Visit note: heritage research institute

They photograph walls, windows and vaults up to 20 m high in churches and palaces where scaffolding is forbidden. They want a research multirotor drone with a stabilised camera. They write their own flight software and refit the aircraft for each building, so equipment and leads must be reachable with hand tools. Expect three a year. It is a premium product: cost matters less than the artwork below it.

**Site:** dry, dusty, dim, stone floors, no satellite positioning.

**What they need**
- Take-off mass 8 kg at most, camera included; their permits stop there.
- Passes a 900 mm doorway ready to fly, either way round.
- 8 minutes in the air. Their chargers serve 22.2 V packs, which are swapped without tools.
- Carries cameras up to 850 g. Today's weighs 566 g and measures 120 x 67 x 45 mm, with a 62 mm lens and a 1/4-20 socket.
- Aims from 25 degrees up to straight down, and holds the horizon while the aircraft leans 20 degrees either way.
- One failed motor must not drop it.
- A flat wall must never reach a propeller. Whatever prevents that takes a 30 N knock from any direction.
- Survives touching down at 0.6 m/s.
- A safety pilot can stop every rotor at once.

**Their equipment to be fitted**
- Lidar: 88 mm across, 74 mm high, 450 g, four M3 on a 60 mm circle, with a clear level view all round.
- Computer: 102 x 104 mm, holes at 90 x 95 mm.
- Depth camera: 90 x 25 x 25 mm, two M3 at 45 mm, looking ahead.

**Our side:** a small aircraft workshop with lathes, mills, routers, a brake, welding, several kinds of 3D printer and a paint booth. Nearby suppliers do laser cutting, casting, moulding, circuit boards and anodising. Nobody on our list may cut carbon laminate or tube, because of the dust.

## Design

**Eight rotors through one door**

The mass limit is 8 kg, but I size for 8.5 kg, because with no carbon structure I expect to run heavy. That is 83 N of weight. One motor may fail, so four single rotors are out. Eight remain, either in a flat ring or stacked in four pairs.

I size the ring at the doorway's limit. With 29 mm for guards, eight touching propellers on a circle inside 900 mm can be 246 mm across and sweep 0.38 m². Four 330 mm discs sweep 0.34 m², so the ring has a tenth more area and escapes the stacking loss. But it needs eight arms, and its blades leave no gap fore and aft. Four coaxial pairs need only four corners and leave a free lane fore and aft, so I take pairs.

The rotors stand 423 mm apart across and 380 mm fore and aft. Tips pass 50 mm apart along the sides and 93 mm apart across the middle. The camera's hanger and the battery's posts go down between the blades there.

Each bought 3515 motor gives 23 N and turns its propeller directly. Taking 80% for the stacking, eight give 8 × 23 × 0.8 = 147 N, or 1.8 times the weight. Hover asks 83 / (8 × 0.8) = 13 N of each, about 13/23 × 0.53 = 0.30 N m against 0.35 rated. If one stops, its partner must lift a quarter of the aircraft, 21 N. That takes 0.48 N m, above the rating but below the 0.53 peak, which is enough to come down and no more.

**A ladder instead of a cross**

Four arms from a centre body would be the usual frame. They leave nothing at the middle of each side, where I want the legs: a leg there passes 19 mm from the lower blade tips and stands wide. So two cross beams run from corner to corner, and two side rails join their ends and carry the legs.

All four are 20 mm square aluminium tube with a 1 mm wall. A pair at full thrust puts 37 N at 172 mm from the outer root bolt, which bends the beam by 37 × 172³ / (3 × 69,000 × 4,585) = 0.2 mm. Flat faces take flat plates, and the motor leads run inside, away from the blades. Sleeves round the bolts keep the thin walls from crushing.

Two 2 mm centre plates clamp the beams. At each corner a pair of identical motor plates makes a fork over the tube ends. With three aircraft a year nothing pays for tooling, so loaded plates are laser-cut 6061 and tubes are sawn and drilled in jigs. Lightly loaded decks and the battery box's walls are routed from phenolic laminate, about half as heavy as aluminium. Shapes that join tubes at angles are printed in PA12 powder.

**Keeping stone away from carbon blades**

The guard has three tiers on bought posts. The middle tier, 3 mm thick, has spokes to the motor plates. The outer two are 2 mm rails, above the upper blades and below the lower ones. Their inner edge runs about 25 mm outside the blade tips, closing to 21 mm where they swell at the last posts.

The free ends settle the material. A vertical 30 N there, 77 mm past the last post, gives 403 MPa across the screw hole in a band 12 mm wide. 6061 would yield, while 7075-T6 holds about 500. Over the guards the aircraft measures 811 x 768 mm.

**What it sees**

The lidar needs a level view, so it tops the stack, with its window 366 to 393 mm above the floor. Only the two 6 mm legs of the hoop over it cross that view. Downward it sees rotors and guards, which the software must mask. Below it come the computer and the radios, on standard hexagon pillars at the computer's own hole pattern, and then the autopilot, on a foam pad on the top plate.

Ultrasonic sensors reach 8 m, enough for walls. A 20 m vault needs the laser rangefinder that looks up, rated for 40 m. A second one looks down.

**A camera under the nose**

The whole aircraft can turn to pan, so I leave out a third gimbal axis and save its mass. Roll and pitch each have a direct-drive 4108 motor with a hollow shaft and two 10 x 19 x 5 bearings. The gimbal hangs on four rubber dampers. If their rubber tears, the camera falls on whoever or whatever is below, so a loop of aramid cord ties the hanger's rear bar to the bottom plate. It is slack enough to leave the dampers free, and pulls only when the gimbal has sunk about 12 mm. The edges that it touches on the bottom plate and on the damper plate are rounded with a file, because they would chafe it. When the gimbal has to come off, the cord is cut, and a new one is knotted afterwards. Whether the printed bar bears the jerk is to be tested.

The heaviest camera and its cage, about 1.05 kg, lie 9 mm below the pitch axis. Lens down, that asks 1.05 × 9.81 × 0.009 = 0.09 N m of a motor rated at 0.2. Slots in arm and cage trim the balance. The roll arm is 6 x 28 mm bent 5052 bar. I estimate that the arm gives 0.3 mm at the camera and the printed seat behind it 0.7 mm. That is the price of an overhung camera, and the control loop must cope with it.

**Energy, and where to put it**

Two 22.2 V, 8 Ah packs hold 355 Wh. I estimate hover at 95 A, or 2,100 W, so 80% of the charge lasts 355 × 0.8 / 2,100 h = 8.1 minutes. On top, the packs would lift the lidar and the centre of mass. I hang them behind the gimbal as its counterweight, on 55 mm posts that carry them below the lower blades. A stop with five positions trims them fore and aft.

Eight motors at 28 A draw 224 A, so the distribution board is laid for 230 A, with a fuse for every feed. Two separate 5 V regulators supply the autopilot. The pitch motor's lead passes the hollow roll shaft. The cage's two thin leads pass the pitch shaft, then loop round the roll motor. The video lead's plugs are too big for either shaft, so it is tied along the outside with a loop at each joint.

**Setting it down on stone**

The legs are 12 mm tube with a 1 mm wall, braced to the bottom plate at 40 degrees from upright. The skids are the same tube on rubber caps, and the printed tee between them stands 2.6 mm off the floor. At 4 g each skid end carries 83 N about 132 mm from the tee, which is 125 MPa, half of yield. I estimate that the tee grounds at about that load, counting the give of the rubber caps, and anything harder goes straight up the leg. A touchdown at 0.6 m/s brings 1.5 J and the skids store only about 0.4 J, so this stop will be used.

**Putting it together**

The bottom plate takes the power board, speed controllers, dampers and nose first. The beams drop over upright bolts, and each side rail slides on with its two forks. The phase wires are drawn through before the top plate closes the frame. Legs, stack, battery box, gimbal and guards follow, and propellers go on last, after the motors' directions are tested and both pack plugs are pulled again. In service, two straps and two plugs free the packs, which slide out aft. The stack comes apart with hand tools.

**Against the brief**

- Mass: missed. I estimate 8.25 kg with today's camera and 8.5 kg with an 850 g one. Carbon plates and tubes would save about 0.6 kg; a supplier able to cut them is the first improvement to seek. The permits make this a must, and by estimate it brings 8.5 − 0.6 = 7.9 kg, to be confirmed on the scales; all changes together may add no more than 0.1 kg. Part of the saving lies in the guards and skids, so their strength has to be worked out again in carbon, as has the cooling of the speed controllers, which lose their aluminium plate.
- Doorway: met, 811 and 768 mm against 900.
- 8 minutes: 8.1 worked out for steady hover, with almost no margin, so climbing or hard manoeuvres may bring it below 8; the draw over a whole flight has to be worked out before release; to be tested.
- 22.2 V packs and tool-free swap: met, with two 6S packs on hook-and-loop straps and hand plugs.
- 850 g camera: met on motor torque, 0.09 of 0.2 N m; steadiness to be tested. The cage is shaped round today's camera, so a body of another shape needs a new print.
- Aim: met, with 45 degrees up to 110 down and 30 of roll each way, where 20 are asked. A lean fore or aft shifts the pitch range: with only 30 degrees up, a nose 20 degrees down would leave the lens 10 degrees up. So the range is 25 + 20 = 45 degrees up and 90 + 20 = 110 down. The cage comes no nearer the floor for it. What pitches reaches 62 mm from the pitch axis, and the nearest lead on the roll arm lies 66 mm from it. The video lead has over 100 mm free between cage and arm, and has to span 75 mm at most. On the ground at full roll the cage clears the floor by an estimated 0.6 mm, which the dampers' sag uses up, so the autopilot has still to be set to level the gimbal's roll below 0.5 m, by the rangefinder that looks down. The institute's own software must do the same.
- Failed motor: thrust suffices for a short time, 21 of 23 N; whether the partner's heat at 0.48 N m allows a descent from 20 m has to be worked out; control to be tested.
- Wall and 30 N knock: a flat wall meets the guard first; strength to be tested, because the curved rails also twist.
- Touchdown at 0.6 m/s: to be drop-tested, once the load that the other 1.5 − 0.4 = 1.1 J puts on tee, leg and brace is known; the lower cross hole in each leg is the place to watch.
- Stopping the rotors: met by the pilot's switch only while the autopilot and its software work, because it acts through them. Only pulling both pack plugs isolates the power. The receiver must work a separate switch in all eight speed controllers' signal leads, both fed past the autopilot; how to keep a single fault in it from stopping the rotors in flight has to be worked out. This switch and the carbon parts hold up the release, and both are still missing from the model that follows.
- Lidar, computer and depth camera: all fit on their own hole patterns. The lidar's clear view all round is missed in two narrow strips, behind the hoop's legs. A question for the institute: may the strips stay, or should the hoop come off and leave the lidar unguarded?
- Access with hand tools: met for stack, nose and gimbal. The speed controllers lie between the centre plates and the phase wires inside the beams, so changing one may mean lifting the top plate. That stays open: either the plate gets openings large enough for them, and the three converters that stand over the rear four move, or the institute is asked whether lifting it will do.
- Dust: to be tested; the motors are vented and open, with shielded bearings only.
- Dim rooms without satellites: lidar, ultrasonic sensors and rangefinders need neither daylight nor satellites; whether the institute's software holds position by them isn't shown, and needs flight trials.
- Cost: not costed.

design.py (build123d, millimetres) builds the pieces and their assembly, and ends with product, the parts list, where each made piece names the folder of its shop programs. Part 1 of 4:

FILE: design.py
"""Coaxial octocopter with a lidar and a camera gimbal, The nose points to -y."""

import math

from build123d import *


# ---- Fasteners
M3, M3_PITCH, M3_CORE, M3_CLEAR = 3, 0.5, 2.5, 3.4
TAPPING_D, TAPPING_LENGTH, TAPPING_LONG, TAPPING_PILOT, TAPPING_CLEAR = 2.2, 6.5, 9.5, 1.7, 2.4
INSERT_D, INSERT_LENGTH = 4, 4
CLINCH_HOLE, WASHER = 4.2, (7, 3.2, 0.5)
STANDOFF_AF, STANDOFF_THREAD, STUD = 5.5, 8, 16  # bought standoffs, joined end to end by steel set screws
TRIPOD_D, TRIPOD_PITCH = 6.35, 1.27  # 1/4-20 UNC, ISO 1222
PRINT_PLAY, PLUG_GRIP = 0.3, 0.04

# ---- Ladder frame
PLATE = 2
INSIDE_R = 3  # routed inside corners
MOTOR_X, MOTOR_Y = 211.5, 190
BEAM, BEAM_WALL, BEAM_Z = 20, 1, 235
BEAM_TOP, BEAM_BOTTOM = BEAM_Z + BEAM / 2, BEAM_Z - BEAM / 2
BEAM_SETBACK = 34.5  # from a rotor's axis to the ends of the tubes
BEAM_LENGTH, RAIL_LENGTH = 2 * (MOTOR_X - BEAM_SETBACK), 2 * (MOTOR_Y - BEAM_SETBACK)
BEAM_WINDOW, EDGING = (68, 16, 4), 0.8  # length, height and corner of the leads' way out, and its rubber edging
CRUSH_D, CRUSH_HOLE, CRUSH_LENGTH = 5, 5.1, BEAM - BEAM_WALL  # a sleeve drops through a tube's upper wall, and its bolt clamps the lower wall under it
CORNER_BOLTS = (42, 60)  # from a rotor's axis
ROOT_BOLTS = (27, 39)  # from the middle of a beam; they stand up from the bottom plate, and locate beam and top plate
ROOT_HEIGHT = 10
TOP_Z, BOTTOM_Z = BEAM_TOP, BEAM_BOTTOM - ROOT_HEIGHT - PLATE  # undersides of the centre plates
TOP_FACE, BOTTOM_FACE = TOP_Z + PLATE, BOTTOM_Z + PLATE
SPINE_X, SPINE_Y, NOSE_Y, TAIL_X, TAIL_Y = 45, MOTOR_Y + BEAM / 2, -240, 10, 226
SPINE_SPACERS = (83, 256)  # tie the centre plates between pillars and beams
TOP_FLANK = ((SPINE_X, 132), (52, 56), (70, 42), (92, 9))  # plan of the centre plates
FRONT_FLANK, REAR_FLANK = ((SPINE_X, 132), (57, 88), (57, 38), (73, 22), (90, 8)), ((SPINE_X, 132), (51, 86), (74, 74), (74, 21), (90, 8))
OUTLINE_R = 8
LEAD_WINDOW_Y, LEAD_WINDOW = 66, (66, 16, 5)
TOP_WINDOWS = ((0, -157, 56, 38), (0, -101, 64, 34), (0, 108, 64, 26), (0, 0, 20, 52), (32, 0, 12, 76), (61, 0, 22, 38), (0, -MOTOR_Y, 40, 10), (0, MOTOR_Y, 40, 10))  # x, y, width, length
BOTTOM_WINDOWS = ((0, 0, 61, 100), (0, 77, 62, 38), (0, -77, 62, 38), (0, -180, 40, 52), (0, 172, 42, 44))  # to the fuses and pack sockets, to the feed plugs, and for air
MOTOR_PLATE_R, MOTOR_PLATE_REACH, GUSSET, TONGUE = 22, 66, 34, 13
SPACERS, SPACER_D = (33, 45), 6  # along the diagonal, outboard of each motor pair
PHASE_D, PHASE_PITCH, PHASE_EXIT, PHASE_SIDE, PHASE_LANE = 3, 3.2, 12, 2, 5.5  # three 16 AWG wires leave a motor's base in a row, and pass the sleeves one above the other
PHASE_WINDOW, PHASE_WAY = (10.5, 8), (19, 10)  # in the motor's base, and the wider way in its plate

# ---- Rotor motor, size 3515, and propeller 13 x 4.4 inch
MOTOR_D, MOTOR_HEIGHT, MOTOR_BASE = 42, 32, 8
MOTOR_PCD, MOTOR_THREAD = 25, 5  # four M3
MOTOR_BAND = (8.5, 21.5)
STATOR_D, TEETH, MAGNETS, VENTS = 35, 12, 14, 10  # stator and magnets
SHAFT_D, BEARING_D, BEARING_WIDTH, BEARING_TUBE = 4, 9, 4, 13  # bearings 684ZZ
BEARING_LEVELS, INNER_RING = (2.5, 20), 0.7
PROP_R, PROP_PITCH, HUB_D, HUB, PROP_SCREWS, PROP_COVER = 165, 112, 20, 4, 12, 1.5
BLADE = ((7, 13, 3.2), (22, 18, 3), (36, 26, 2.8), (52, 31, 2.6), (80, 29, 2.2), (115, 23, 1.8), (145, 16, 1.3), (160, 10, 1), (PROP_R, 4, 0.6))  # radius, chord, thickness
UPPER_BLADES, LOWER_BLADES = (35, 75, 3, 50), (-26, 65, 0, -20)

# ---- Guards
GUARD_R, WAIST_R, GUARD_END = 192, 95, 144
RAIL, GUARD_RAIL = 3, 2
GUARD_WIDTH, GUARD_ROOT, GUARD_EYE = 4.5, 12, 9
WAIST_CENTRE = math.sqrt((GUARD_R + WAIST_R) ** 2 - MOTOR_Y ** 2)
WAIST_X, WAIST_ANGLE = WAIST_CENTRE - WAIST_R, math.degrees(math.atan2(MOTOR_Y, WAIST_CENTRE))
POST_ANGLES = (-31, 45, 121)  # from outboard toward the nose or tail
GUARD_POST_D, POST_END, UPPER_POST, LOWER_POST = 4.5, 9, 50, 75  # a round shank between hexagon ends
SPOKE, END_SPOKE, HUB_RING, RAIL_TONGUE = (8.5, 4), (10, 6.5), (22.5, 29), 9  # spokes at root and tip
MID_Z = BEAM_TOP + PLATE
MID_FACE = MID_Z + RAIL
SONAR_R, SONAR_FRAME = 181, (6, 56, 24)  # back of the frame from the rotor's axis; thickness, width, height
SONAR_BOARD, SONAR_EYES, SONAR_EYE_D = (1.6, 51, 22), 34, 16
SONAR_HANGERS, SONAR_SCREWS, SONAR_TIE_R = 10, (-8, -18), 110

# ---- Legs
TUBE_D, TUBE_WALL = 12, 1
SLEEVE_D, BOLT_BOSS, BOLT_GRIP = 17, 8, 18  # epoxy fills the play between tubes and sockets; the cross bolts set them while it cures, and back it up
CAP_D, CAP_LENGTH, CAP_END, CAP_BORE = 20, 34, 4, 11.6
SKID_Z, SKID_LENGTH, TEE_LENGTH, SKID_BOLT_Y = CAP_D / 2, 338, 56, 18
LEG_FOOT, LEG_HEAD, TEE_TOP, TEE_BOLT = 18, 220, 46, 38  # heights above the floor
TEE_BELLY = 2.6  # the skid's stroke: the tee meets the floor at about 4 g, with the skid at half of its yield
TEE_WEB = 9  # a web before and behind the leg bears a landing on one end of the skid
SOCKET, SOCKET_BOLTS = (25, 74, BEAM + 2 * PLATE), 64
FLARE_LENGTH, FLARE_Z, SOCKET_MOUTH, SOCKET_BOLT = 54, 204, 193, 199
BRACE_ANGLE, BRACE_Z = 40, 23  # from upright; where its line meets the leg's
BRACE_RUN = (BOTTOM_Z - BRACE_Z) / math.cos(math.radians(BRACE_ANGLE))
BRACE_X = MOTOR_X - BRACE_RUN * math.sin(math.radians(BRACE_ANGLE))
BRACE_START, BRACE_SLEEVE, BRACE_BOLT = 18, 42, 35  # along the brace, from either end of its line
BRACE_LENGTH = BRACE_RUN - 2 * BRACE_START
BRACE_FLANGE, BRACE_FLANGE_SHIFT, BRACE_SCREWS = (28, 42, 4), 4, 32

# ---- Electronics stack
PILLAR_X, PILLAR_Y = 45, 47.5  # hole pattern of the 102 mm computer board
LOW_PILLAR, MID_PILLAR, HIGH_PILLAR = 20, TOP_Z - BOTTOM_FACE, 40
BOARD, BOARD_HOLE, BOARD_R = 1.6, 3.2, 3
DECK = (102, 107)
RADIO_DECK_Z = TOP_FACE + LOW_PILLAR
COMPUTER_Z = RADIO_DECK_Z + PLATE + MID_PILLAR
LIDAR_DECK_Z = COMPUTER_Z + BOARD + HIGH_PILLAR
LIDAR_Z = LIDAR_DECK_Z + PLATE
COMPUTER, COOLER, PORTS = 102, (80, 88, 17), (15, 72, 13)
LIDAR_BASE_D, LIDAR_WINDOW_D, LIDAR_CAP_D = 88, 74, 83
LIDAR_LEVELS = (23.5, 50.5, 74)  # tops of base, window and cap
LIDAR_PCD, LIDAR_RIBS, LIDAR_FINS, LIDAR_PLUG_Z, LIDAR_PLUG_REACH = 60, 28, 32, 7, 58
LIDAR_PLUG_ANGLE = 2 * 360 / LIDAR_RIBS
INTERFACE, INTERFACE_Y, INTERFACE_SCREWS, INTERFACE_FOOT = (78, 34), -32, ((-34, -40), (34, -40)), 4
AUTOPILOT, PAD = (44, 84, 12), 3
RADIO_Y = (-35, 10)
RADIOS = {"Receiver": (-27, 14, 24), "Video transmitter": (-13, 12, 23), "Video converter": (2, 16, 17), "Sonar hub": (17, 7, 24)}  # x, width, height
AERIAL_Y, RECEIVER_AERIAL = 216, (-67, 48)  # on the tails, Wi-Fi above and video below; the receiver's under the left flank
SMA_D, SMA_PITCH, SMA_HOLE, SMA_BODY, SMA_THREAD, AERIAL = 6.35, 0.706, 6.5, 8, 11, (8, 50, 5)  # 1/4-36 UNS; an aerial's diameter, length and thread
CONVERTER, CONVERTER_XS, CONVERTER_Y = (24, 55, 14), (-26, 0, 26), 113
REGULATOR, REGULATOR_X, REGULATOR_HOLES, REGULATOR_SLEEVE = (24, 62), 62, 54, 4
REGULATOR_SOCKET_Y, REGULATOR_WAY = 19, 39
HOOP_R, HOOP_D, HOOP_WALL, HOOP_TOP = 83, 6, 1.5, 455
HOOP_FOOT_D, HOOP_FOOT_HOLE, HOOP_FOOT, HOOP_SEAT, HOOP_PLAY = 10, 10.2, 47, 22, 0.1  # the feet pass the top plate and stand on the bottom one
TAP_DEPTH, DRILL_DEPTH, EDGE = 9, 12, 0.3
DRILL_POINT = M3_CORE / 2 * math.tan(math.radians(31))
HOOP_Z = BOTTOM_FACE + HOOP_FOOT - HOOP_SEAT
HOOP_LEG = HOOP_TOP - HOOP_R - HOOP_Z
LASER, LASER_Y, LASER_SCREWS, LASER_EAR = (48, 20, 36), 163, 41, 2
DOWN_LASER, LASER_WAY = (67, 48), (51, 58)  # looks down beside the battery carrier

# ---- Power distribution
POWER_BOARD, POWER_HOLES, POWER_SLEEVE = (78, 120, 2), (70, 70), 5  # its sockets face outward at its edges, and its fuses lie over the bottom plate's window
POWER_Z = BOTTOM_FACE + POWER_SLEEVE
POWER_FACE = POWER_Z + POWER_BOARD[2]
PACK_PLUG, PACK_POLES, PACK_POLE_HOLE = (27, 13, 20, 20, 12), 15, 7.2  # AS150U: width, height, length of the half with the nose and of the other, nose
PACK_PLUG_X, PACK_PLUG_Y = 15, -8  # both stand with the square end, plus, toward the middle
FEED_PLUG, FEED_POLES, FEED_POLE_HOLE, FEED_SETBACK = (15.5, 8.1, 9.5, 22, 7.7), 7.2, 2.7, 7.65  # XT60, and its pins' distance from its shoulder
BRANCH_PLUG, BRANCH_POLES, BRANCH_POLE_HOLE, BRANCH_SETBACK = (7.9, 8.5, 8.5, 13, 7.7), 3.96, 1.7, 7.2  # JST VH
BRANCHES = {"gimbal": (1, -24), "capacitor": (1, -12), "lidar": (1, 10), "right regulator": (1, 22),
            "payload": (-1, -12), "computer": (-1, 10), "left regulator": (-1, 22)}  # side and y of each socket
SENSE_Y = -24  # on the left edge
ESC, ESC_XS, ESC_Y = (17, 45, 8), (10.5, 29), 122.5  # four abreast in each bay, on the bottom plate, which is their heat sink
CAPACITOR_AT, CAPACITOR = (48, -84), (16, 20)

# ---- Nose
DEPTH_CAMERA, DEPTH_Y, DEPTH_Z, DEPTH_SCREWS = (90, 25, 25), -223, 237.5, 45  # y of its back; two M3
DEPTH_RIM, DEPTH_EYES = 2.5, ((-32, 8.5, 8), (-11, 18, 13), (17, 9.5, 9), (32, 7.5, 7))  # x, width, height
DEPTH_LENSES, DEPTH_LENS_D = (-32, -14.5, -7.5, 17, 32), 5
DEPTH_THREAD = 4  # its screws may enter 3
BRACKET, BRACKET_WALL, BRACKET_FOOT, BRACKET_BOLTS = (94, 22, 33), 5, 4, 78
BRACKET_BOLT_Y = DEPTH_Y + 13
LAMP, LAMP_X, LAMP_Z, LAMP_SHELF = (46, 16, 24), -11, 259, 3
BRACKET_ARCH = (12, 6)  # passes the video lead with its plug

# ---- Battery carrier
PACK, PACK_GAP, PACK_FRONT = (48, 155, 58), 0.5, 56
PACK_X, PACK_END = (PACK[0] + PACK_GAP) / 2, PACK_FRONT + PACK[1]
LINER, LINER_XS, LINER_Y = (5, 140, 1), (8, 41), 126
PACK_STOP, STOP_LIP, STOP_STEP, STOP_PLACES = (20, 10, 18), 12, 10, (-2, -1, 0, 1, 2)  # a block for each pack
MONITOR, MONITOR_X = (30, 20, 8), 19
CARRIER, CARRIER_Y, CARRIER_POSTS = (116, 118), 73, (108, 106)
FLOOR = 3  # thicker than the other plates: it bears the packs behind its rear posts through a landing
FLOOR_TAIL, TAIL_END = 88, 204  # carries the packs' rear halves
FLOOR_SLOT, FLOOR_STEP, FLOOR_ROWS = 12.5, 16, ((50, 46), (100, 44), (166, 62))  # y and length of each row
KEY_HOLE = 7  # in the floor, under each hanging post's screw
HANG_POST, CARRIER_HEIGHT = 55, 65
ROOF_Z = BOTTOM_Z - HANG_POST - PLATE
CARRIER_Z = ROOF_Z - CARRIER_HEIGHT - FLOOR
PACK_Z = CARRIER_Z + FLOOR + LINER[2]
SIDE_WALL, SIDE_WALL_X, SIDE_TABS = 99, 52, 62
FRONT_WALL, FRONT_TABS, FRONT_BAR, FRONT_STEM = 100, 60, 16, 22
TAB, TAB_SLOT, TAB_RELIEF, TAB_LEAD_IN = 14.4, (16.8, 2.2), 1.6, 0.8
WALL_WINDOW, WALL_ROWS, WALL_STEP = (26, 16), 20, 31
FRONT_WALL_Y, STOP_Y = CARRIER_Y - CARRIER_POSTS[1] / 2, PACK_FRONT - PACK_STOP[1] / 2
STRAP, SLING_Y, STRAP_NOTCH = (20, 1.5), 175, 2  # one strap pulls the packs against their stop, the other down on the liners

# ---- Gimbal
DAMPER_D, DAMPER, DAMPERS, DAMPER_Y = 16, 18, (48, 80), -188
DAMPER_NUT = (7, 6)
DAMPER_PLATE_Z = BOTTOM_Z - DAMPER - PLATE
SAFETY_CORD, SAFETY_KNOT, SAFETY_HOLE = 1.5, (4, 10), (-147.7, 5)  # diameter; diameter and length of its knot; y and diameter of its hole in the bottom plate
HANGER_SCREWS, HANGER_SCREW_Y = (16, 80), -182
ROLL_X, SEAT_Y, ROLL_Z = 22, -167, 92  # the roll axis lies over the centre of mass of all that rolls
ROLL_POSE, PITCH_POSE = 3, -6
HANGER_TOP = DAMPER_PLATE_Z - ROLL_Z
CHEEK_X, CHEEK, BAR = 15, 4, (12, 7)
HANGER_NOSE, HANGER_BACK, HANGER_STEP, STEP_X, STEP_R = -93, 57, 38, 38, 7  # from the seat's face and the roll axis
SEAT, SEAT_FOOT, SEAT_TOP, GUSSET_BACK = 10, -16, 26, 44  # the seat and its three gussets
CHEEK_WINDOW, CHEEK_WINDOWS = (18, 15, 3), ((28, 59), (28, 81))
CONTROLLER, CONTROLLER_Z, CONTROLLER_PLUG = (25, 45, 45), 44, (12, 10, 6, 3)  # a plug's width, height, length outside and inside
CONTROLLER_Y = HANGER_BACK - CHEEK - CONTROLLER[1] / 2
GIMBAL_D, GIMBAL_HEIGHT, GIMBAL_BASE, GIMBAL_EDGE = 46, 24, 7, 3.5  # motor of size 4108, four M3 on MOTOR_PCD in each face
GIMBAL_SHAFT, GIMBAL_BEARING, GIMBAL_BEARING_WIDTH = 10, 19, 5  # bearings 6800ZZ, for the overhung camera
GIMBAL_BORE, GIMBAL_TUBE, GIMBAL_STATOR = 6, 22, 41
GIMBAL_BEARING_LEVELS, ENCODER_Z = (2, 14), 5.2
PITCH_Y, PITCH_FACE = -271, 110 - ROLL_X  # the pitch stator's face, from the roll axis
ARM, ARM_WIDTH, ARM_END, ARM_CORNER, ARM_ANGLE, ARM_BEND_R = 6, 28, 18, 8, 65, 9  # it gives 0.3 at the camera under the rated load
ARM_TRAVEL, LEAD_HOLE, LEAD_WAY = 6, 12, 8  # the arm slides on the roll motor to trim the balance
ARM_Y, ARM_OUT = SEAT_Y - GIMBAL_HEIGHT, PITCH_FACE + ARM / 2
ARM_KNEE = ARM_OUT - 24
ARM_LINE = ((-ARM_END, -ARM / 2), (ARM_KNEE, -ARM / 2), (ARM_OUT, -ARM / 2 - (ARM_OUT - ARM_KNEE) * math.tan(math.radians(ARM_ANGLE))), (ARM_OUT, PITCH_Y - ARM_Y - ARM_END))
CAGE, CAGE_AT, CAGE_R = (160, 46, 88), (3 - ROLL_X, -265, -11), 6  # its middle: across, fore and aft, and up from the roll axis; drawn without its sag on the dampers
CAGE_SIDE, CAGE_FRONT, CAGE_FLOOR, CAGE_ROOF = 5, 4, -30, 38
CAGE_CORNER, CAGE_HEEL, CAGE_FACET = (16, 12), 10, 22  # these bevels clear the floor at 30 degrees of roll, with the lens at any pitch
CAGE_BOSS_D, CAGE_TRAVEL, CAGE_SET = 32, 12, 2  # the cage slides up the pitch motor to trim the balance; it is set near its lowest, so that it hangs level without power
CAGE_BOSS_X = PITCH_FACE - GIMBAL_HEIGHT - CAGE_AT[0]
CAGE_GRIP = CAGE_BOSS_X - CAGE[0] / 2 + CAGE_SIDE
CAGE_AXIS = (PITCH_Y - CAGE_AT[1], -CAGE_AT[2])
WINDOW_TOP, GRIP_WINDOW, LENS_WINDOW_X, SIDE_WINDOW = 33, (-63, -25), -17, (52, 71)
GRIP_SLIT, CAGE_PINHOLES, CAGE_SCOOPS = (-69, -4, 4.5, 46), ((-20, 40.5), (46, 40.5)), ((-65, 34), (64, 36))
CAMERA, CAMERA_X, GRIP = (120, 33, 67), -4, (33, 12, 54)
CAMERA_Y, CAMERA_SIDE = -CAGE[1] / 2 + CAGE_FRONT, CAMERA_X + CAMERA[0] / 2  # the body's front, and its side with the sockets
VIDEO_PORT, VIDEO_NOSE, VIDEO_PLUG = (4, -6), (6.4, 2.8, 5), (12, 7, 10)  # micro HDMI, type D, angled
LENS_X, LENS_Z, LENS_D, LENS_LENGTH, LENS_GLASS = 12.5, 3, 62, 34, 15
MOUNT_D, MOUNT_LUG_D, MOUNT_DEPTH, MOUNT_LUG = 44, 47, 4, 1.5  # the lens's bayonet
TRIPOD_Y, TRIPOD_SEAT, BALANCE_SLOT = -3, 5, 16
IMU, IMU_AT, IMU_SCREWS = (60, 1.6, 8), (-41, -37), 46
SHUTTER, SHUTTER_AT = (48, 20, 5), (-30, -10)
SENSOR_PLUG, SENSOR_PLUG_AT = (5, 4, 12), (-89, -16, -2)

# ---- Cable ties and grommets
TIE, TIE_HEAD, TIE_BAR, TIE_SLOT = (2.5, 1), (4.5, 3.5), 7, (2.2, 4.4, 0.8)  # a tie passes round a bar of the plate between two slots
VIDEO_D, USB_D, COAX_D, GROMMET = 2.5, 3.5, 1.8, (8, 8, 4)
NOSE_TIE, SUPPLY_TIE, USB_TIES = (0, -232), (46, -68), ((-14, -128), (-38, -42))
TIE_LAND, TIE_RAMP, EDGE_LIFT = 2, 8, 2  # between these distances from its tie a lead leaves the plate, to clear the cut edge
ARM_TIES, ARM_LANES = (32, 50), (1.9, -4)  # the cage's thin leads on the arm's back; the video lead on its front
GUSSET_TIE_Z, CHEEK_TIE_Y, LAMP_TIE = 30, -247, (-24, -212)

MIN = (Align.CENTER, Align.CENTER, Align.MIN)
MAX = (Align.CENTER, Align.CENTER, Align.MAX)
UP, DOWN, RIGHT, LEFT, AFT, FORE = (0, 0, 1), (0, 0, -1), (1, 0, 0), (-1, 0, 0), (0, 1, 0), (0, -1, 0)
SIDES = (1, -1)
QUADRANTS = ((1, 1), (-1, 1), (-1, -1), (1, -1))  # rear right, rear left, front left, front right


def polar(radius, angle):
    return radius * math.cos(math.radians(angle)), radius * math.sin(math.radians(angle))


def grid(pitches, y=0):
    """The four corners of a rectangle about (0, y)."""
    return [(sx * pitches[0] / 2, y + sy * pitches[1] / 2) for sx, sy in QUADRANTS]


def both(x, y=0):
    return [(side * x, y) for side in SIDES]


def windows(table):
    """Rounded openings (x, y, width, length); one off the middle has its twin."""
    with BuildSketch() as holes:
        for x, y, *size in table:
            with Locations(*set(both(x, y))):
                RectangleRounded(*size, min(OUTLINE_R, min(size) / 3))
    return holes.sketch


def tie_slots():
    """For a tie whose lead runs along y."""
    with BuildSketch() as slots:
        with GridLocations(TIE_BAR + TIE_SLOT[0], 0, 2, 1):
            RectangleRounded(*TIE_SLOT)
    return slots.sketch


def corners(sketch):
    """The vertices of a sketch, as it is being built, at which its outline has a kink."""
    found = []
    for vertex in sketch.vertices():
        ways = [e.tangent_at(t) for e in sketch.edges() for t in (0, 1) if (e @ t - Vector(vertex)).length < 1e-5]
        if len(ways) == 2 and ways[0].cross(ways[1]).length > 0.02:
            found.append(vertex)
    return found


MOTOR_HOLES = [polar(MOTOR_PCD / 2, 45 + 90 * k) for k in range(4)]
LIDAR_HOLES = [polar(LIDAR_PCD / 2, 45 + 90 * k) for k in range(4)]
PILLAR_HOLES = grid((2 * PILLAR_X, 2 * PILLAR_Y))
ROOT_HOLES = [(sx * x, sy * MOTOR_Y) for sx, sy in QUADRANTS for x in ROOT_BOLTS]
BRACE_HOLES = grid((2 * (BRACE_X + BRACE_FLANGE_SHIFT), BRACE_SCREWS))
REGULATOR_SCREWS = grid((2 * REGULATOR_X, REGULATOR_HOLES))
DOWN_LASER_HOLES = [(DOWN_LASER[0], DOWN_LASER[1] + side * LASER_SCREWS / 2) for side in SIDES]
HANG_HOLES = [*PILLAR_HOLES[:2], *grid(SPINE_SPACERS)[:2]]  # the carrier hangs under the rear pillars and spine spacers
ESC_PAIR = ESC_XS[1] - ESC_XS[0] + ESC[0]
ESC_TIES = grid((sum(ESC_XS), 2 * (ESC_Y - 6)))
BEAM_HOLES = [side * x for side in SIDES for x in (*ROOT_BOLTS, *(MOTOR_X - b for b in CORNER_BOLTS))]
RAIL_HOLES = [side * y for side in SIDES for y in (SOCKET_BOLTS / 2, *(MOTOR_Y - b for b in CORNER_BOLTS))]
LEG_HOLES = (TEE_BOLT - LEG_FOOT, SOCKET_BOLT - LEG_FOOT)
BRACE_TUBE_HOLES = (BRACE_BOLT - BRACE_START, BRACE_LENGTH - BRACE_BOLT + BRACE_START)
# A guard's origin lies half way between its two rotor axes, with +x outboard.
POST_HOLES = [(WAIST_X, 0), *[(polar(GUARD_R, a)[0], side * (MOTOR_Y + polar(GUARD_R, a)[1])) for side in SIDES for a in POST_ANGLES]]


# ======== Frame

def make_cross_beam():
    with BuildPart() as beam:
        with BuildSketch(Plane.YZ):
            Rectangle(BEAM, BEAM)
            Rectangle(BEAM - 2 * BEAM_WALL, BEAM - 2 * BEAM_WALL, mode=Mode.SUBTRACT)
        extrude(amount=BEAM_LENGTH / 2, both=True)
        with Locations(*[(x, 0) for x in BEAM_HOLES]):
            Cylinder(M3_CLEAR / 2, BEAM, mode=Mode.SUBTRACT)
            Cylinder(CRUSH_HOLE / 2, BEAM, align=MIN, mode=Mode.SUBTRACT)
        with BuildSketch(Plane.XZ):
            RectangleRounded(*BEAM_WINDOW)
        extrude(amount=-BEAM / 2, mode=Mode.SUBTRACT)
    return beam.part


def make_side_rail():
    with BuildPart() as rail:
        with BuildSketch(Plane.XZ):
            Rectangle(BEAM, BEAM)
            Rectangle(BEAM - 2 * BEAM_WALL, BEAM - 2 * BEAM_WALL, mode=Mode.SUBTRACT)
        extrude(amount=RAIL_LENGTH / 2, both=True)
        with Locations(*[(0, y) for y in RAIL_HOLES]):
            Cylinder(M3_CLEAR / 2, BEAM, mode=Mode.SUBTRACT)
            Cylinder(CRUSH_HOLE / 2, BEAM, align=MIN, mode=Mode.SUBTRACT)
    return rail.part


def centre_outline(front, front_flank, rear_flank):
    right = [(SPINE_X, front), *[(x, -y) for x, y in front_flank], *reversed(rear_flank), (SPINE_X, SPINE_Y), (TAIL_X, SPINE_Y), (TAIL_X, TAIL_Y)]
    return [*right, *[(-x, y) for x, y in reversed(right)]]


def make_top_plate():
    with BuildPart() as plate:
        with BuildSketch() as plan:
            Polygon(*centre_outline(-SPINE_Y, TOP_FLANK, TOP_FLANK), align=None)
            fillet(plan.vertices(), OUTLINE_R / 2)
            add(windows(TOP_WINDOWS), mode=Mode.SUBTRACT)
            with Locations((0, LEAD_WINDOW_Y), (0, -LEAD_WINDOW_Y)):
                RectangleRounded(*LEAD_WINDOW, mode=Mode.SUBTRACT)
            with Locations(USB_TIES[0]):
                add(tie_slots(), mode=Mode.SUBTRACT)
            with Locations(*both(REGULATOR_X, REGULATOR_WAY)):
                Circle(GROMMET[0] / 2, mode=Mode.SUBTRACT)
            with Locations((0, AERIAL_Y)):
                Circle(SMA_HOLE / 2, mode=Mode.SUBTRACT)
            with Locations(*both(HOOP_R)):
                Circle(HOOP_FOOT_HOLE / 2, mode=Mode.SUBTRACT)
            with Locations(*ROOT_HOLES, *PILLAR_HOLES, *grid(SPINE_SPACERS), *REGULATOR_SCREWS, *both(LASER_SCREWS / 2, LASER_Y)):
                Circle(M3_CLEAR / 2, mode=Mode.SUBTRACT)
        extrude(amount=PLATE)
    return plate.part


def make_bottom_plate():
    with BuildPart() as plate:
        with BuildSketch() as plan:
            Polygon(*centre_outline(NOSE_Y, FRONT_FLANK, REAR_FLANK), align=None)
            fillet(plan.vertices(), OUTLINE_R)
            add(windows(BOTTOM_WINDOWS), mode=Mode.SUBTRACT)
            with Locations(NOSE_TIE, Location(SUPPLY_TIE, 90)):
                add(tie_slots(), mode=Mode.SUBTRACT)
            with Locations(*ESC_TIES), GridLocations(ESC_PAIR + TIE_SLOT[0], 0, 2, 1):
                RectangleRounded(*TIE_SLOT, mode=Mode.SUBTRACT)
            with Locations((0, SAFETY_HOLE[0])):
                Circle(SAFETY_HOLE[1] / 2, mode=Mode.SUBTRACT)
            with Locations(LASER_WAY):
                Circle(GROMMET[0] / 2, mode=Mode.SUBTRACT)
            with Locations((0, AERIAL_Y), RECEIVER_AERIAL):
                Circle(SMA_HOLE / 2, mode=Mode.SUBTRACT)
            with Locations(*BRACE_HOLES):
                Circle(CLINCH_HOLE / 2, mode=Mode.SUBTRACT)
            with Locations(*ROOT_HOLES, *PILLAR_HOLES, *grid(POWER_HOLES), *grid(DAMPERS, DAMPER_Y), *grid(SPINE_SPACERS), *both(HOOP_R),
                           *both(BRACKET_BOLTS / 2, BRACKET_BOLT_Y), *DOWN_LASER_HOLES):
                Circle(M3_CLEAR / 2, mode=Mode.SUBTRACT)
        extrude(amount=PLATE)
    return plate.part


def make_motor_plate():
    """The tubes run away along -x and -y; the plate is symmetric about the diagonal, so one shape serves all eight places."""
    edge = BEAM / 2
    with BuildPart() as plate:
        with BuildSketch() as plan:
            Polygon((edge, edge), (-MOTOR_PLATE_REACH, edge), (-MOTOR_PLATE_REACH, -edge), (-GUSSET, -edge), (-edge, -GUSSET), (-edge, -MOTOR_PLATE_REACH), (edge, -MOTOR_PLATE_REACH), align=None)
            Circle(MOTOR_PLATE_R)
            SlotCenterPoint(polar(SPACERS[1] / 2, 45), polar(SPACERS[1], 45), TONGUE)
            fillet(corners(plan), 4)
            with PolarLocations((PHASE_WAY[0] - PHASE_WAY[1] / 2) / 2, 2, 180, 180):  # clears the shaft's clip, and the leads toward either tube
                RectangleRounded(PHASE_WAY[0] + PHASE_WAY[1] / 2, PHASE_WAY[1], INSIDE_R, mode=Mode.SUBTRACT)
            with Locations(*MOTOR_HOLES, *[polar(r, 45) for r in SPACERS], *[polar(r, a) for r in CORNER_BOLTS for a in (180, 270)]):
                Circle(M3_CLEAR / 2, mode=Mode.SUBTRACT)
        extrude(amount=PLATE)
    return plate.part


# ======== Guards

def on_guard(radius, angle, side):
    x, y = polar(radius, angle)
    return x, side * (MOTOR_Y + y)


def guard_band():
    """An arc round each rotor, joined by a hollow curve at the waist; it has an eye at each post, and swells at the last, which carries the free end."""
    half, last = GUARD_WIDTH / 2, POST_ANGLES[-1]
    swell = 2 * last - GUARD_END
    with BuildSketch() as band:
        with BuildLine():
            for out in (half, -half):
                widest = GUARD_R + math.copysign(GUARD_ROOT / 2, out)
                for side in SIDES:
                    ThreePointArc(*[on_guard(GUARD_R + out, a, side) for a in (-WAIST_ANGLE, 45, swell)])
                    ThreePointArc(on_guard(GUARD_R + out, swell, side), on_guard(widest, last, side), on_guard(GUARD_R + out, GUARD_END, side))
                ThreePointArc(on_guard(GUARD_R + out, -WAIST_ANGLE, 1), (WAIST_X + out, 0), on_guard(GUARD_R + out, -WAIST_ANGLE, -1))
            for side in SIDES:
                tip = Vector(on_guard(GUARD_R, GUARD_END, side)) + Vector(polar(half, side * (GUARD_END + 90)))
                ThreePointArc(on_guard(GUARD_R + half, GUARD_END, side), tip, on_guard(GUARD_R - half, GUARD_END, side))
        make_face()
        with Locations(*POST_HOLES):
            Circle(GUARD_EYE / 2)
    return band.sketch


def spoke(length, widths):
    """Tapers along +x."""
    root, tip = widths
    with BuildSketch() as plan:
        Polygon((0, -root / 2), (length, -tip / 2), (length, tip / 2), (0, root / 2), align=None)
    return plan.sketch


def make_guard_rail():
    with BuildPart() as rail:
        with BuildSketch():
            add(guard_band())
            with Locations(*POST_HOLES):
                Circle(M3_CLEAR / 2, mode=Mode.SUBTRACT)
        extrude(amount=GUARD_RAIL)
    return rail.part


def make_middle_rail():
    """The same band, with three spokes to a ring round each upper motor and one to the leg socket."""
    hanger_r = SONAR_R + SONAR_FRAME[0] / 2
    band, spokes, waist_spoke = guard_band(), [spoke(GUARD_R, widths) for widths in (SPOKE, SPOKE, END_SPOKE)], spoke(WAIST_X, SPOKE)
    with BuildPart() as rail:
        with BuildSketch() as plan:
            add(band)
            add(waist_spoke)
            SlotCenterToCenter(SOCKET_BOLTS, RAIL_TONGUE, rotation=90)
            for side in SIDES:
                with Locations((0, side * MOTOR_Y)):
                    Circle(HUB_RING[1])
                    for angle, shape in zip(POST_ANGLES, spokes):
                        add(shape, rotation=side * angle)
                    for angle, reach in ((180, CORNER_BOLTS[0]), (-90, CORNER_BOLTS[0]), (45, SPACERS[1])):
                        SlotCenterPoint(polar(reach / 2, side * angle), polar(reach, side * angle), TONGUE if angle == 45 else RAIL_TONGUE)
                    with Locations(polar(hanger_r, side * 45)):
                        RectangleRounded(12, SONAR_HANGERS + 8, INSIDE_R, rotation=side * 45)
            with Locations(*POST_HOLES, (0, SOCKET_BOLTS / 2), (0, -SOCKET_BOLTS / 2)):
                Circle(M3_CLEAR / 2, mode=Mode.SUBTRACT)
            for side in SIDES:
                with Locations((0, side * MOTOR_Y)):
                    Circle(HUB_RING[0], mode=Mode.SUBTRACT)
                    with Locations(polar(SPACERS[1], side * 45), *[polar(CORNER_BOLTS[0], side * a) for a in (180, -90)]):
                        Circle(M3_CLEAR / 2, mode=Mode.SUBTRACT)
                    with Locations(polar(SPACERS[0], side * 45)):  # passes over the head of the inner spacer's screw
                        Circle(SPACER_D / 2 + 0.2, mode=Mode.SUBTRACT)
                    with Locations(Location(polar(hanger_r, side * 45), side * 45)):
                        with GridLocations(0, SONAR_HANGERS, 1, 2):
                            Circle(TAPPING_CLEAR / 2, mode=Mode.SUBTRACT)
            fillet([corner for corner in corners(plan) if math.hypot(corner.X, abs(corner.Y) - MOTOR_Y) < HUB_RING[1] + 1], 1.5)
        extrude(amount=RAIL)
    return rail.part


def make_sonar_frame():
    """Hangs from z = 0 and looks along +x."""
    thick, wide, high = SONAR_FRAME
    with BuildPart() as frame:
        with BuildSketch(Plane.YZ):
            with Locations((0, -high / 2)):
                RectangleRounded(wide, high, 2)
                with Locations(*both(SONAR_EYES / 2)):
                    Circle(SONAR_EYE_D / 2 + PRINT_PLAY, mode=Mode.SUBTRACT)
            with Locations(*[(0, z) for z in SONAR_SCREWS]):
                Circle(TAPPING_PILOT / 2, mode=Mode.SUBTRACT)
        extrude(amount=thick)
        with Locations(*[(thick / 2, side * SONAR_HANGERS / 2) for side in SIDES]):
            Hole(TAPPING_PILOT / 2, TAPPING_LONG)
    return frame.part


# ======== Legs

def tube(length, holes):
    """Stands on z = 0. holes: (height, the way it is drilled)."""
    with BuildPart() as stock:
        with BuildSketch():
            Circle(TUBE_D / 2)
            Circle(TUBE_D / 2 - TUBE_WALL, mode=Mode.SUBTRACT)
        extrude(amount=length)
        with Locations(*[Plane((0, 0, z), z_dir=way) for z, way in holes]):
            Cylinder(M3_CLEAR / 2, TUBE_D + 1, mode=Mode.SUBTRACT)
    return stock.part


TUBES = {
    "Leg": (LEG_HEAD - LEG_FOOT, tuple(zip(LEG_HOLES, (AFT, RIGHT)))),
    "Brace": (BRACE_LENGTH, tuple((z, AFT) for z in BRACE_TUBE_HOLES)),
    "Skid": (SKID_LENGTH, tuple((SKID_LENGTH / 2 + side * SKID_BOLT_Y, RIGHT) for side in SIDES)),
}


def make_leg():
    return tube(*TUBES["Leg"])


def make_brace():
    return tube(*TUBES["Brace"])


def make_skid():
    return tube(*TUBES["Skid"])


SOCKET_R = (TUBE_D + PRINT_PLAY) / 2
# In a leg's own frame the origin is on the floor under the leg, and +x is outboard.
BRACE_LINE = Pos(0, 0, BRACE_Z) * Rot(0, -BRACE_ANGLE, 0)
TEE_BOLTS = [Plane((0, 0, TEE_BOLT), z_dir=FORE).location, BRACE_LINE * Plane((0, 0, BRACE_BOLT), z_dir=FORE).location,
             *[Plane((0, side * SKID_BOLT_Y, SKID_Z), z_dir=RIGHT).location for side in SIDES]]


def make_leg_tee():
    with BuildPart() as tee:
        with Locations(Pos(0, 0, SKID_Z) * Rot(90, 0, 0)):
            Cylinder(SLEEVE_D / 2 - 0.2, TEE_LENGTH)
        with Locations((0, 0, SKID_Z)):
            Cylinder(SLEEVE_D / 2, TEE_TOP - SKID_Z, align=MIN)
        with Locations(BRACE_LINE * Pos(0, 0, 2)):
            Cylinder(SLEEVE_D / 2 - 0.2, BRACE_SLEEVE - 2, align=MIN)
        with BuildSketch(Plane.YZ):  # webs between the skid's sleeve and the leg's
            Polygon((-TEE_LENGTH / 2, SKID_Z), (TEE_LENGTH / 2, SKID_Z), (0, TEE_BOLT), align=None)
        extrude(amount=TEE_WEB / 2, both=True)
        with Locations(*TEE_BOLTS):
            Cylinder(BOLT_BOSS / 2, BOLT_GRIP)
            Cylinder(M3_CLEAR / 2, BOLT_GRIP, mode=Mode.SUBTRACT)
        with Locations(Pos(0, 0, SKID_Z) * Rot(90, 0, 0)):
            Cylinder(SOCKET_R, TEE_LENGTH, mode=Mode.SUBTRACT)
        with Locations(Pos(0, 0, TEE_TOP)):
            CounterSinkHole(SOCKET_R, SOCKET_R + 0.5, TEE_TOP - LEG_FOOT, 90)
        with Locations(BRACE_LINE * Pos(0, 0, BRACE_START)):
            Cylinder(SOCKET_R, BRACE_SLEEVE, align=MIN, mode=Mode.SUBTRACT)
        with Locations(BRACE_LINE * Pos(0, 0, BRACE_SLEEVE)):
            Cone(SOCKET_R - 0.5, SOCKET_R + 0.5, 1, align=MAX, mode=Mode.SUBTRACT)
        split(bisect_by=Plane.XY.offset(TEE_BELLY))
    return tee.part


def make_leg_socket():
    """Slides over the side rail, whose axis is its y, and tapers down to the leg."""
    with BuildPart() as socket:
        with BuildSketch(Plane.XZ):
            RectangleRounded(SOCKET[0], SOCKET[2], 2)
        extrude(amount=SOCKET[1] / 2, both=True)
        with BuildSketch(Plane.XY.offset(-SOCKET[2] / 2)):
            RectangleRounded(SOCKET[0] - 4, FLARE_LENGTH, 5)
        with BuildSketch(Plane.XY.offset(FLARE_Z - BEAM_Z)):
            RectangleRounded(SLEEVE_D - 4, SLEEVE_D - 2, 5)
        loft()
        with Locations((0, 0, SOCKET_MOUTH - BEAM_Z)):
            Cylinder(SLEEVE_D / 2, BEAM_BOTTOM - PLATE - SOCKET_MOUTH, align=MIN)
        with Locations(Plane((0, 0, SOCKET_BOLT - BEAM_Z), z_dir=RIGHT)):
            Cylinder(BOLT_BOSS / 2, BOLT_GRIP)
            Cylinder(M3_CLEAR / 2, BOLT_GRIP, mode=Mode.SUBTRACT)
        Box(BEAM + PRINT_PLAY, SOCKET[1], BEAM + PRINT_PLAY, mode=Mode.SUBTRACT)
        with Locations((0, 0, SOCKET_MOUTH - BEAM_Z)):
            Cylinder(SOCKET_R, LEG_HEAD - SOCKET_MOUTH, align=MIN, mode=Mode.SUBTRACT)
            Cone(SOCKET_R + 0.5, SOCKET_R - 0.5, 1, align=MIN, mode=Mode.SUBTRACT)
        with GridLocations(0, SOCKET_BOLTS, 1, 2):
            Cylinder(M3_CLEAR / 2, SOCKET[2], mode=Mode.SUBTRACT)
    return socket.part


def make_brace_socket():
    """The origin is where the brace's line meets the underside of the bottom plate."""
    line = Rot(0, 180 - BRACE_ANGLE, 0)
    with BuildPart() as socket:
        with Locations(line):
            Cylinder(SLEEVE_D / 2, BRACE_SLEEVE, align=MIN)
        with BuildSketch(Plane.XZ):  # web between the sleeve and the flange
            Polygon((0, 0), (BRACE_FLANGE[0] / 2 + BRACE_FLANGE_SHIFT - 1, 0), polar(BRACE_START + 9, BRACE_ANGLE - 90), align=None)
        extrude(amount=4, both=True)
        split(bisect_by=Plane.XY, keep=Keep.BOTTOM)
        with BuildSketch():
            with Locations((BRACE_FLANGE_SHIFT, 0)):
                RectangleRounded(*BRACE_FLANGE[:2], 5)
                with GridLocations(0, BRACE_SCREWS, 1, 2):
                    Circle(M3_CLEAR / 2, mode=Mode.SUBTRACT)
        extrude(amount=-BRACE_FLANGE[2])
        with Locations(line * Plane((0, 0, BRACE_BOLT), z_dir=FORE).location):
            Cylinder(BOLT_BOSS / 2, BOLT_GRIP)
            Cylinder(M3_CLEAR / 2, BOLT_GRIP, mode=Mode.SUBTRACT)
        with Locations(line * Pos(0, 0, BRACE_START)):
            Cylinder(SOCKET_R, BRACE_SLEEVE, align=MIN, mode=Mode.SUBTRACT)
        with Locations(line * Pos(0, 0, BRACE_SLEEVE)):
            Cone(SOCKET_R - 0.5, SOCKET_R + 0.5, 1, align=MAX, mode=Mode.SUBTRACT)
    return socket.part


# ======== Stack, hoop and nose

def make_radio_deck():
    with BuildPart() as deck:
        with BuildSketch():
            RectangleRounded(*DECK, 6)
            with Locations((0, 32)):
                RectangleRounded(64, 26, OUTLINE_R, mode=Mode.SUBTRACT)
            with Locations(USB_TIES[1]):
                add(tie_slots(), mode=Mode.SUBTRACT)
            with Locations(*PILLAR_HOLES):
                Circle(M3_CLEAR / 2, mode=Mode.SUBTRACT)
        extrude(amount=PLATE)
    return deck.part


def make_lidar_deck():
    with BuildPart() as deck:
        with BuildSketch():
            RectangleRounded(*DECK, 6)
            Circle(20, mode=Mode.SUBTRACT)  # the computer's fan cools the lidar's base through it
            with Locations(*PILLAR_HOLES, *LIDAR_HOLES, *INTERFACE_SCREWS):
                Circle(M3_CLEAR / 2, mode=Mode.SUBTRACT)
        extrude(amount=PLATE)
    return deck.part


def make_autopilot_pad():
    with BuildPart() as pad:
        with BuildSketch():
            RectangleRounded(AUTOPILOT[0] - 4, AUTOPILOT[1] - 8, 4)
            RectangleRounded(AUTOPILOT[0] - 24, AUTOPILOT[1] - 32, 4, mode=Mode.SUBTRACT)
        extrude(amount=PAD)
    return pad.part


def make_hoop():
    with BuildPart() as hoop:
        with BuildLine(Plane.XZ):
            Line((HOOP_R, 0), (HOOP_R, HOOP_LEG))
            CenterArc((0, HOOP_LEG), HOOP_R, 0, 180)
            Line((-HOOP_R, HOOP_LEG), (-HOOP_R, 0))
        with BuildSketch():
            with Locations((HOOP_R, 0)):
                Circle(HOOP_D / 2)
                Circle(HOOP_D / 2 - HOOP_WALL, mode=Mode.SUBTRACT)
        sweep()
    return hoop.part


def make_hoop_foot():
    with BuildPart() as foot:
        Cylinder(HOOP_FOOT_D / 2, HOOP_FOOT, align=MIN)
        chamfer(foot.edges().filter_by(GeomType.CIRCLE), EDGE)
        with Locations((0, 0, HOOP_FOOT)):
            CounterSinkHole((HOOP_D + HOOP_PLAY) / 2, (HOOP_D + HOOP_PLAY) / 2 + EDGE, HOOP_SEAT, 90)
        Cylinder(M3 / 2, TAP_DEPTH, align=MIN, mode=Mode.SUBTRACT)
        Cylinder(M3_CORE / 2, DRILL_DEPTH, align=MIN, mode=Mode.SUBTRACT)
        with Locations((0, 0, DRILL_DEPTH)):
            Cone(M3_CORE / 2, 0, DRILL_POINT, align=MIN, mode=Mode.SUBTRACT)
    return foot.part


def make_nose_bracket():
    """Stands on the bottom plate; its face y = 0 takes the depth camera, and its shelf the status lamp."""
    wide, deep, high = BRACKET
    shelf = LAMP_Z - BOTTOM_FACE
    with BuildPart() as bracket:
        with BuildSketch(Plane.XZ) as face:
            Rectangle(wide, high, align=(Align.CENTER, Align.MIN))
            fillet(face.vertices().group_by(Axis.Y)[-1], 10)
        extrude(amount=-deep)
        with Locations((0, BRACKET_WALL, BRACKET_FOOT)):
            Box(wide - BRACKET_FOOT, deep, high, align=(Align.CENTER, Align.MIN, Align.MIN), mode=Mode.SUBTRACT)
        with BuildSketch(Plane.YZ.offset(LAMP_X)):
            Polygon((0, high), (BRACKET_WALL, high), (BRACKET_WALL, shelf - LAMP_SHELF), (LAMP[1], shelf - LAMP_SHELF), (LAMP[1], shelf), (0, shelf), align=None)
        extrude(amount=LAMP[0] / 2, both=True)
        with BuildSketch(Plane.XZ):
            RectangleRounded(BRACKET_ARCH[0], 2 * BRACKET_ARCH[1], INSIDE_R)
        extrude(amount=-deep, mode=Mode.SUBTRACT)
        with Locations(*[Plane((x, 0, DEPTH_Z - BOTTOM_FACE), z_dir=FORE) for x, _ in both(DEPTH_SCREWS / 2)]):
            Hole(M3_CLEAR / 2, BRACKET_WALL)
        with Locations(*both(BRACKET_BOLTS / 2, BRACKET_BOLT_Y - DEPTH_Y)):
            Cylinder(M3_CLEAR / 2, BRACKET_FOOT, align=MIN, mode=Mode.SUBTRACT)
    return bracket.part


def make_power_board():
    with BuildPart() as board:
        with BuildSketch():
            RectangleRounded(*POWER_BOARD[:2], BOARD_R)
            with Locations(*grid(POWER_HOLES)):
                Circle(BOARD_HOLE / 2, mode=Mode.SUBTRACT)
            with Locations(*both(PACK_PLUG_X, PACK_PLUG_Y)), GridLocations(PACK_POLES, 0, 2, 1):
                Circle(PACK_POLE_HOLE / 2, mode=Mode.SUBTRACT)
            with Locations(*[spot for x in ESC_XS for spot in grid((2 * x, POWER_BOARD[1] - 2 * FEED_SETBACK))]), GridLocations(FEED_POLES, 0, 2, 1):
                Circle(FEED_POLE_HOLE / 2, mode=Mode.SUBTRACT)
            with Locations(*[(side * (POWER_BOARD[0] / 2 - BRANCH_SETBACK), y) for side, y in BRANCHES.values()]), GridLocations(0, BRANCH_POLES, 1, 2):
                Circle(BRANCH_POLE_HOLE / 2, mode=Mode.SUBTRACT)
        extrude(amount=POWER_BOARD[2])
    return board.part


def make_regulator_board():
    with BuildPart() as board:
        with BuildSketch():
            RectangleRounded(*REGULATOR, BOARD_R)
            with GridLocations(0, REGULATOR_HOLES, 1, 2):
                Circle(BOARD_HOLE / 2, mode=Mode.SUBTRACT)
        extrude(amount=BOARD)
    return board.part


# ======== Battery carrier

def carrier_outline(front_tabs):
    """What roof and floor share: the holes for the posts, and the slots for the walls' tabs."""
    with BuildSketch() as plan:
        with Locations((0, CARRIER_Y)):
            RectangleRounded(*CARRIER, 5)
        with Locations(*grid((2 * SIDE_WALL_X, SIDE_TABS), CARRIER_Y)):
            SlotOverall(*TAB_SLOT, rotation=90, mode=Mode.SUBTRACT)
        with Locations(*front_tabs):
            SlotOverall(*TAB_SLOT, mode=Mode.SUBTRACT)
        with Locations(*grid(CARRIER_POSTS, CARRIER_Y)):
            Circle(M3_CLEAR / 2, mode=Mode.SUBTRACT)
    return plan.sketch


def make_carrier_plate():
    """The roof, with a row of holes for each pack's stop."""
    with BuildPart() as plate:
        with BuildSketch():
            add(carrier_outline(both(FRONT_TABS / 2, FRONT_WALL_Y)))
            add(windows(((0, 50, 38, 50), (0, 100, 88, 40), (37, 66, 14, 20))), mode=Mode.SUBTRACT)
            with Locations(*HANG_HOLES, *[hole for k in STOP_PLACES for hole in both(PACK_X, STOP_Y + k * STOP_STEP)]):
                Circle(M3_CLEAR / 2, mode=Mode.SUBTRACT)
        extrude(amount=PLATE)
    return plate.part


def make_carrier_floor():
    """Its tail runs on under the packs, and has a notch in each edge for their sling."""
    rear = CARRIER_Y + CARRIER[1] / 2
    with BuildPart() as plate:
        with BuildSketch() as plan:
            add(carrier_outline([(0, FRONT_WALL_Y)]))
            with Locations((0, rear)):
                Rectangle(FLOOR_TAIL, TAIL_END - rear, align=(Align.CENTER, Align.MIN))
            fillet(corners(plan), OUTLINE_R)
            with Locations(*both(FLOOR_TAIL / 2, SLING_Y)):
                RectangleRounded(2 * STRAP_NOTCH, STRAP[0] + 3, 1, mode=Mode.SUBTRACT)
            for y, length in FLOOR_ROWS:
                with Locations((0, y)), GridLocations(FLOOR_STEP, 0, 5, 1):
                    SlotOverall(length, FLOOR_SLOT, rotation=90, mode=Mode.SUBTRACT)
            with Locations(*HANG_HOLES):
                Circle(KEY_HOLE / 2, mode=Mode.SUBTRACT)
        extrude(amount=FLOOR)
    return plate.part


def wall_tabs(places):
    """Tabs (x, side) on a wall's upper or lower edge: each with a lead-in, and a round relief beside its root for the cutter."""
    with BuildSketch() as tab:
        Rectangle(TAB, 2 * PLATE)
        chamfer(tab.vertices(), TAB_LEAD_IN)
    with BuildSketch() as tabs:
        with Locations(*[(x, side * CARRIER_HEIGHT / 2) for x, side in places]):
            add(tab.sketch)
    with BuildSketch() as reliefs:
        with Locations(*[(x, side * CARRIER_HEIGHT / 2) for x, side in places]), GridLocations(TAB + 2 * TAB_RELIEF, 0, 2, 1):
            Circle(TAB_RELIEF)
    return tabs.sketch, reliefs.sketch


def make_side_wall():
    """Lies flat; the notch in its end keeps the strap's eye half way up the post."""
    tabs, reliefs = wall_tabs([(sx * SIDE_TABS / 2, sy) for sx, sy in QUADRANTS])
    with BuildPart() as wall:
        with BuildSketch():
            Rectangle(SIDE_WALL, CARRIER_HEIGHT)
            add(tabs)
            add(reliefs, mode=Mode.SUBTRACT)
            with Locations(*[(column * WALL_STEP, row * WALL_ROWS) for column in (-1, 0, 1) for row in (-1, 0, 1) if (column + row) % 2]):
                RectangleRounded(*WALL_WINDOW, 2, mode=Mode.SUBTRACT)
            with Locations((SIDE_WALL / 2, 0)):
                RectangleRounded(2 * STRAP_NOTCH, STRAP[0] + 3, 1.5, mode=Mode.SUBTRACT)
        extrude(amount=PLATE)
    return wall.part

def make_front_wall():
    """A T that braces the box; each pack's plug passes beside its stem, on the floor or above it."""
    tabs, reliefs = wall_tabs([*both(FRONT_TABS / 2, 1), (0, -1)])
    with BuildPart() as wall:
        with BuildSketch() as face:
            Rectangle(FRONT_STEM, CARRIER_HEIGHT)
            with Locations((0, CARRIER_HEIGHT / 2)):
                Rectangle(FRONT_WALL, FRONT_BAR, align=(Align.CENTER, Align.MAX))
            fillet(face.vertices().group_by(Axis.Y)[1], OUTLINE_R)
            add(tabs)
            add(reliefs, mode=Mode.SUBTRACT)
        extrude(amount=PLATE)
    return wall.part


def make_pack_liner():
    """A rubber strip on the floor, on which the strapped pack does not slip."""
    with BuildPart() as liner:
        with BuildSketch():
            RectangleRounded(*LINER[:2], 2)
        extrude(amount=LINER[2])
    return liner.part


def make_pack_stop():
    """Hangs under the roof. Its face y = 0 stops both packs, and its ramps lead their upper edges under a lip; each hole of the roof's row moves the centre of mass by 2.4."""
    wide, deep, high = PACK_STOP
    lip = ROOF_Z - PACK_Z - PACK[2] - 0.5
    with BuildPart() as stop:
        with BuildSketch(*[Plane.YZ.offset(side * PACK_X) for side in SIDES]):
            Polygon((-deep, 0), (-deep, -7), (-3, -high), (0, -high), (0, -lip), (4, -lip), (STOP_LIP, -1), (STOP_LIP, 0), align=None)
        extrude(amount=wide / 2, both=True)
        with Locations((0, -deep / 2)):
            Box(2 * PACK_X, deep, 3, align=MAX)
        with Locations(*both(PACK_X, -deep / 2)):
            Hole(INSERT_D / 2, INSERT_LENGTH + 1.5)
    return stop.part


# ======== Gimbal

def make_damper_plate():
    with BuildPart() as plate:
        with BuildSketch():
            RectangleRounded(DAMPERS[0] + DAMPER_D, DAMPERS[1] + DAMPER_D + 6, DAMPER_D / 2)
            RectangleRounded(36, 48, OUTLINE_R, mode=Mode.SUBTRACT)
            with Locations(*grid(DAMPERS), *grid(HANGER_SCREWS, HANGER_SCREW_Y - DAMPER_Y)):
                Circle(M3_CLEAR / 2, mode=Mode.SUBTRACT)
        extrude(amount=PLATE)
    return plate.part


def make_gimbal_hanger():
    """Two curved cheeks and a step carry the roll motor's seat on three gussets. The seat's face is y = 0, and z = 0 is the roll axis."""
    inner, outer = CHEEK_X - CHEEK / 2, CHEEK_X + CHEEK / 2
    under, step_top = HANGER_TOP - BAR[1], HANGER_STEP + CHEEK
    with BuildPart() as hanger:
        with BuildSketch(Plane.YZ.offset(inner), Plane.YZ.offset(-outer)):
            with BuildLine():
                Polyline((0, CONTROLLER_Z), (0, HANGER_STEP), (GUSSET_BACK, HANGER_STEP), (HANGER_BACK, 50), (HANGER_BACK, HANGER_TOP), (HANGER_NOSE, HANGER_TOP), (HANGER_NOSE, under), (-46, under))
                ThreePointArc((-46, under), (-11, 73), (0, CONTROLLER_Z))
            make_face()
            with Locations(*CHEEK_WINDOWS):
                RectangleRounded(*CHEEK_WINDOW, mode=Mode.SUBTRACT)
        extrude(amount=CHEEK)
        with BuildSketch(Plane.XZ):  # the right cheek steps out round the motor
            with BuildLine():
                FilletPolyline((inner, step_top - CHEEK / 2), (STEP_X - CHEEK / 2, step_top - CHEEK / 2), (STEP_X - CHEEK / 2, step_top - STEP_R - 1), radius=STEP_R - CHEEK / 2)
            trace(line_width=CHEEK)
        extrude(amount=-GUSSET_BACK)
        for x, foot, top in ((-outer, -2, HANGER_STEP), (inner, 14, HANGER_STEP), (STEP_X - CHEEK, SEAT_FOOT + STEP_R, step_top - STEP_R - 1)):
            with BuildSketch(Plane.YZ.offset(x)):
                Polygon((0, foot), (SEAT, foot), (GUSSET_BACK, top), (0, top), align=None)
            extrude(amount=CHEEK)
        with BuildSketch(Plane.XZ):
            Polygon((-outer, SEAT_TOP), (-outer, -2), (ROLL_X + SEAT_FOOT, SEAT_FOOT), (STEP_X - STEP_R, SEAT_FOOT), (STEP_X, SEAT_FOOT + STEP_R), (STEP_X, SEAT_TOP), align=None)
            with Locations((-4, 9)):
                RectangleRounded(14, 20, 4, mode=Mode.SUBTRACT)
            with Locations((ROLL_X, 0)):
                Circle(LEAD_WAY / 2, mode=Mode.SUBTRACT)
                with Locations((0, 17)):
                    Circle(2.5, mode=Mode.SUBTRACT)
                with Locations(*MOTOR_HOLES):
                    Circle(M3_CLEAR / 2, mode=Mode.SUBTRACT)
        extrude(amount=-SEAT)
        with Locations((-CHEEK_X, TIE_BAR + TIE_SLOT[0] / 2, GUSSET_TIE_Z)):  # for the video lead's tie
            Box(CHEEK, *TIE_SLOT[:2], mode=Mode.SUBTRACT)
        with Locations((0, SEAT, CONTROLLER_Z)):  # a floor under the controller keeps the cheeks square
            Box(2 * inner, GUSSET_BACK - SEAT - 6, CHEEK, align=(Align.CENTER, Align.MIN, Align.MAX))
        with Locations((0, HANGER_BACK - CHEEK / 2, HANGER_TOP)):
            Box(2 * inner, CHEEK, HANGER_TOP - 52, align=MAX)
        with Locations((0, HANGER_SCREW_Y - SEAT_Y, HANGER_TOP)):
            with GridLocations(0, HANGER_SCREWS[1], 1, 2):
                Box(2 * inner, *BAR, align=MAX)
            with Locations(*grid(HANGER_SCREWS)):
                CounterBoreHole(M3_CLEAR / 2, INSERT_D / 2, INSERT_LENGTH + 1, BAR[1])
    return hanger.part


def make_roll_arm():
    """Bent flat bar: its back y = 0 slides on the roll motor's bell, and its far end takes the pitch motor's base."""
    roll_end, pitch_end = Plane.XZ, Plane((PITCH_FACE, PITCH_Y - ARM_Y, 0), x_dir=AFT, z_dir=RIGHT)
    with BuildPart() as arm:
        with BuildSketch():
            with BuildLine():
                FilletPolyline(*ARM_LINE, radius=ARM_BEND_R + ARM / 2)
            trace(line_width=ARM)
        extrude(amount=ARM_WIDTH / 2, both=True)
        fillet(arm.edges().filter_by(Axis.Y).group_by(Axis.X)[0] + arm.edges().filter_by(Axis.X).group_by(Axis.Y)[0], ARM_CORNER)
        with BuildSketch(roll_end):
            Circle(LEAD_HOLE / 2)
            with Locations(*MOTOR_HOLES):
                SlotCenterToCenter(ARM_TRAVEL, M3_CLEAR)
        with BuildSketch(pitch_end):
            Circle(LEAD_HOLE / 2)
            with Locations(*MOTOR_HOLES):
                Circle(M3_CLEAR / 2)
        extrude(amount=ARM, mode=Mode.SUBTRACT)
    return arm.part
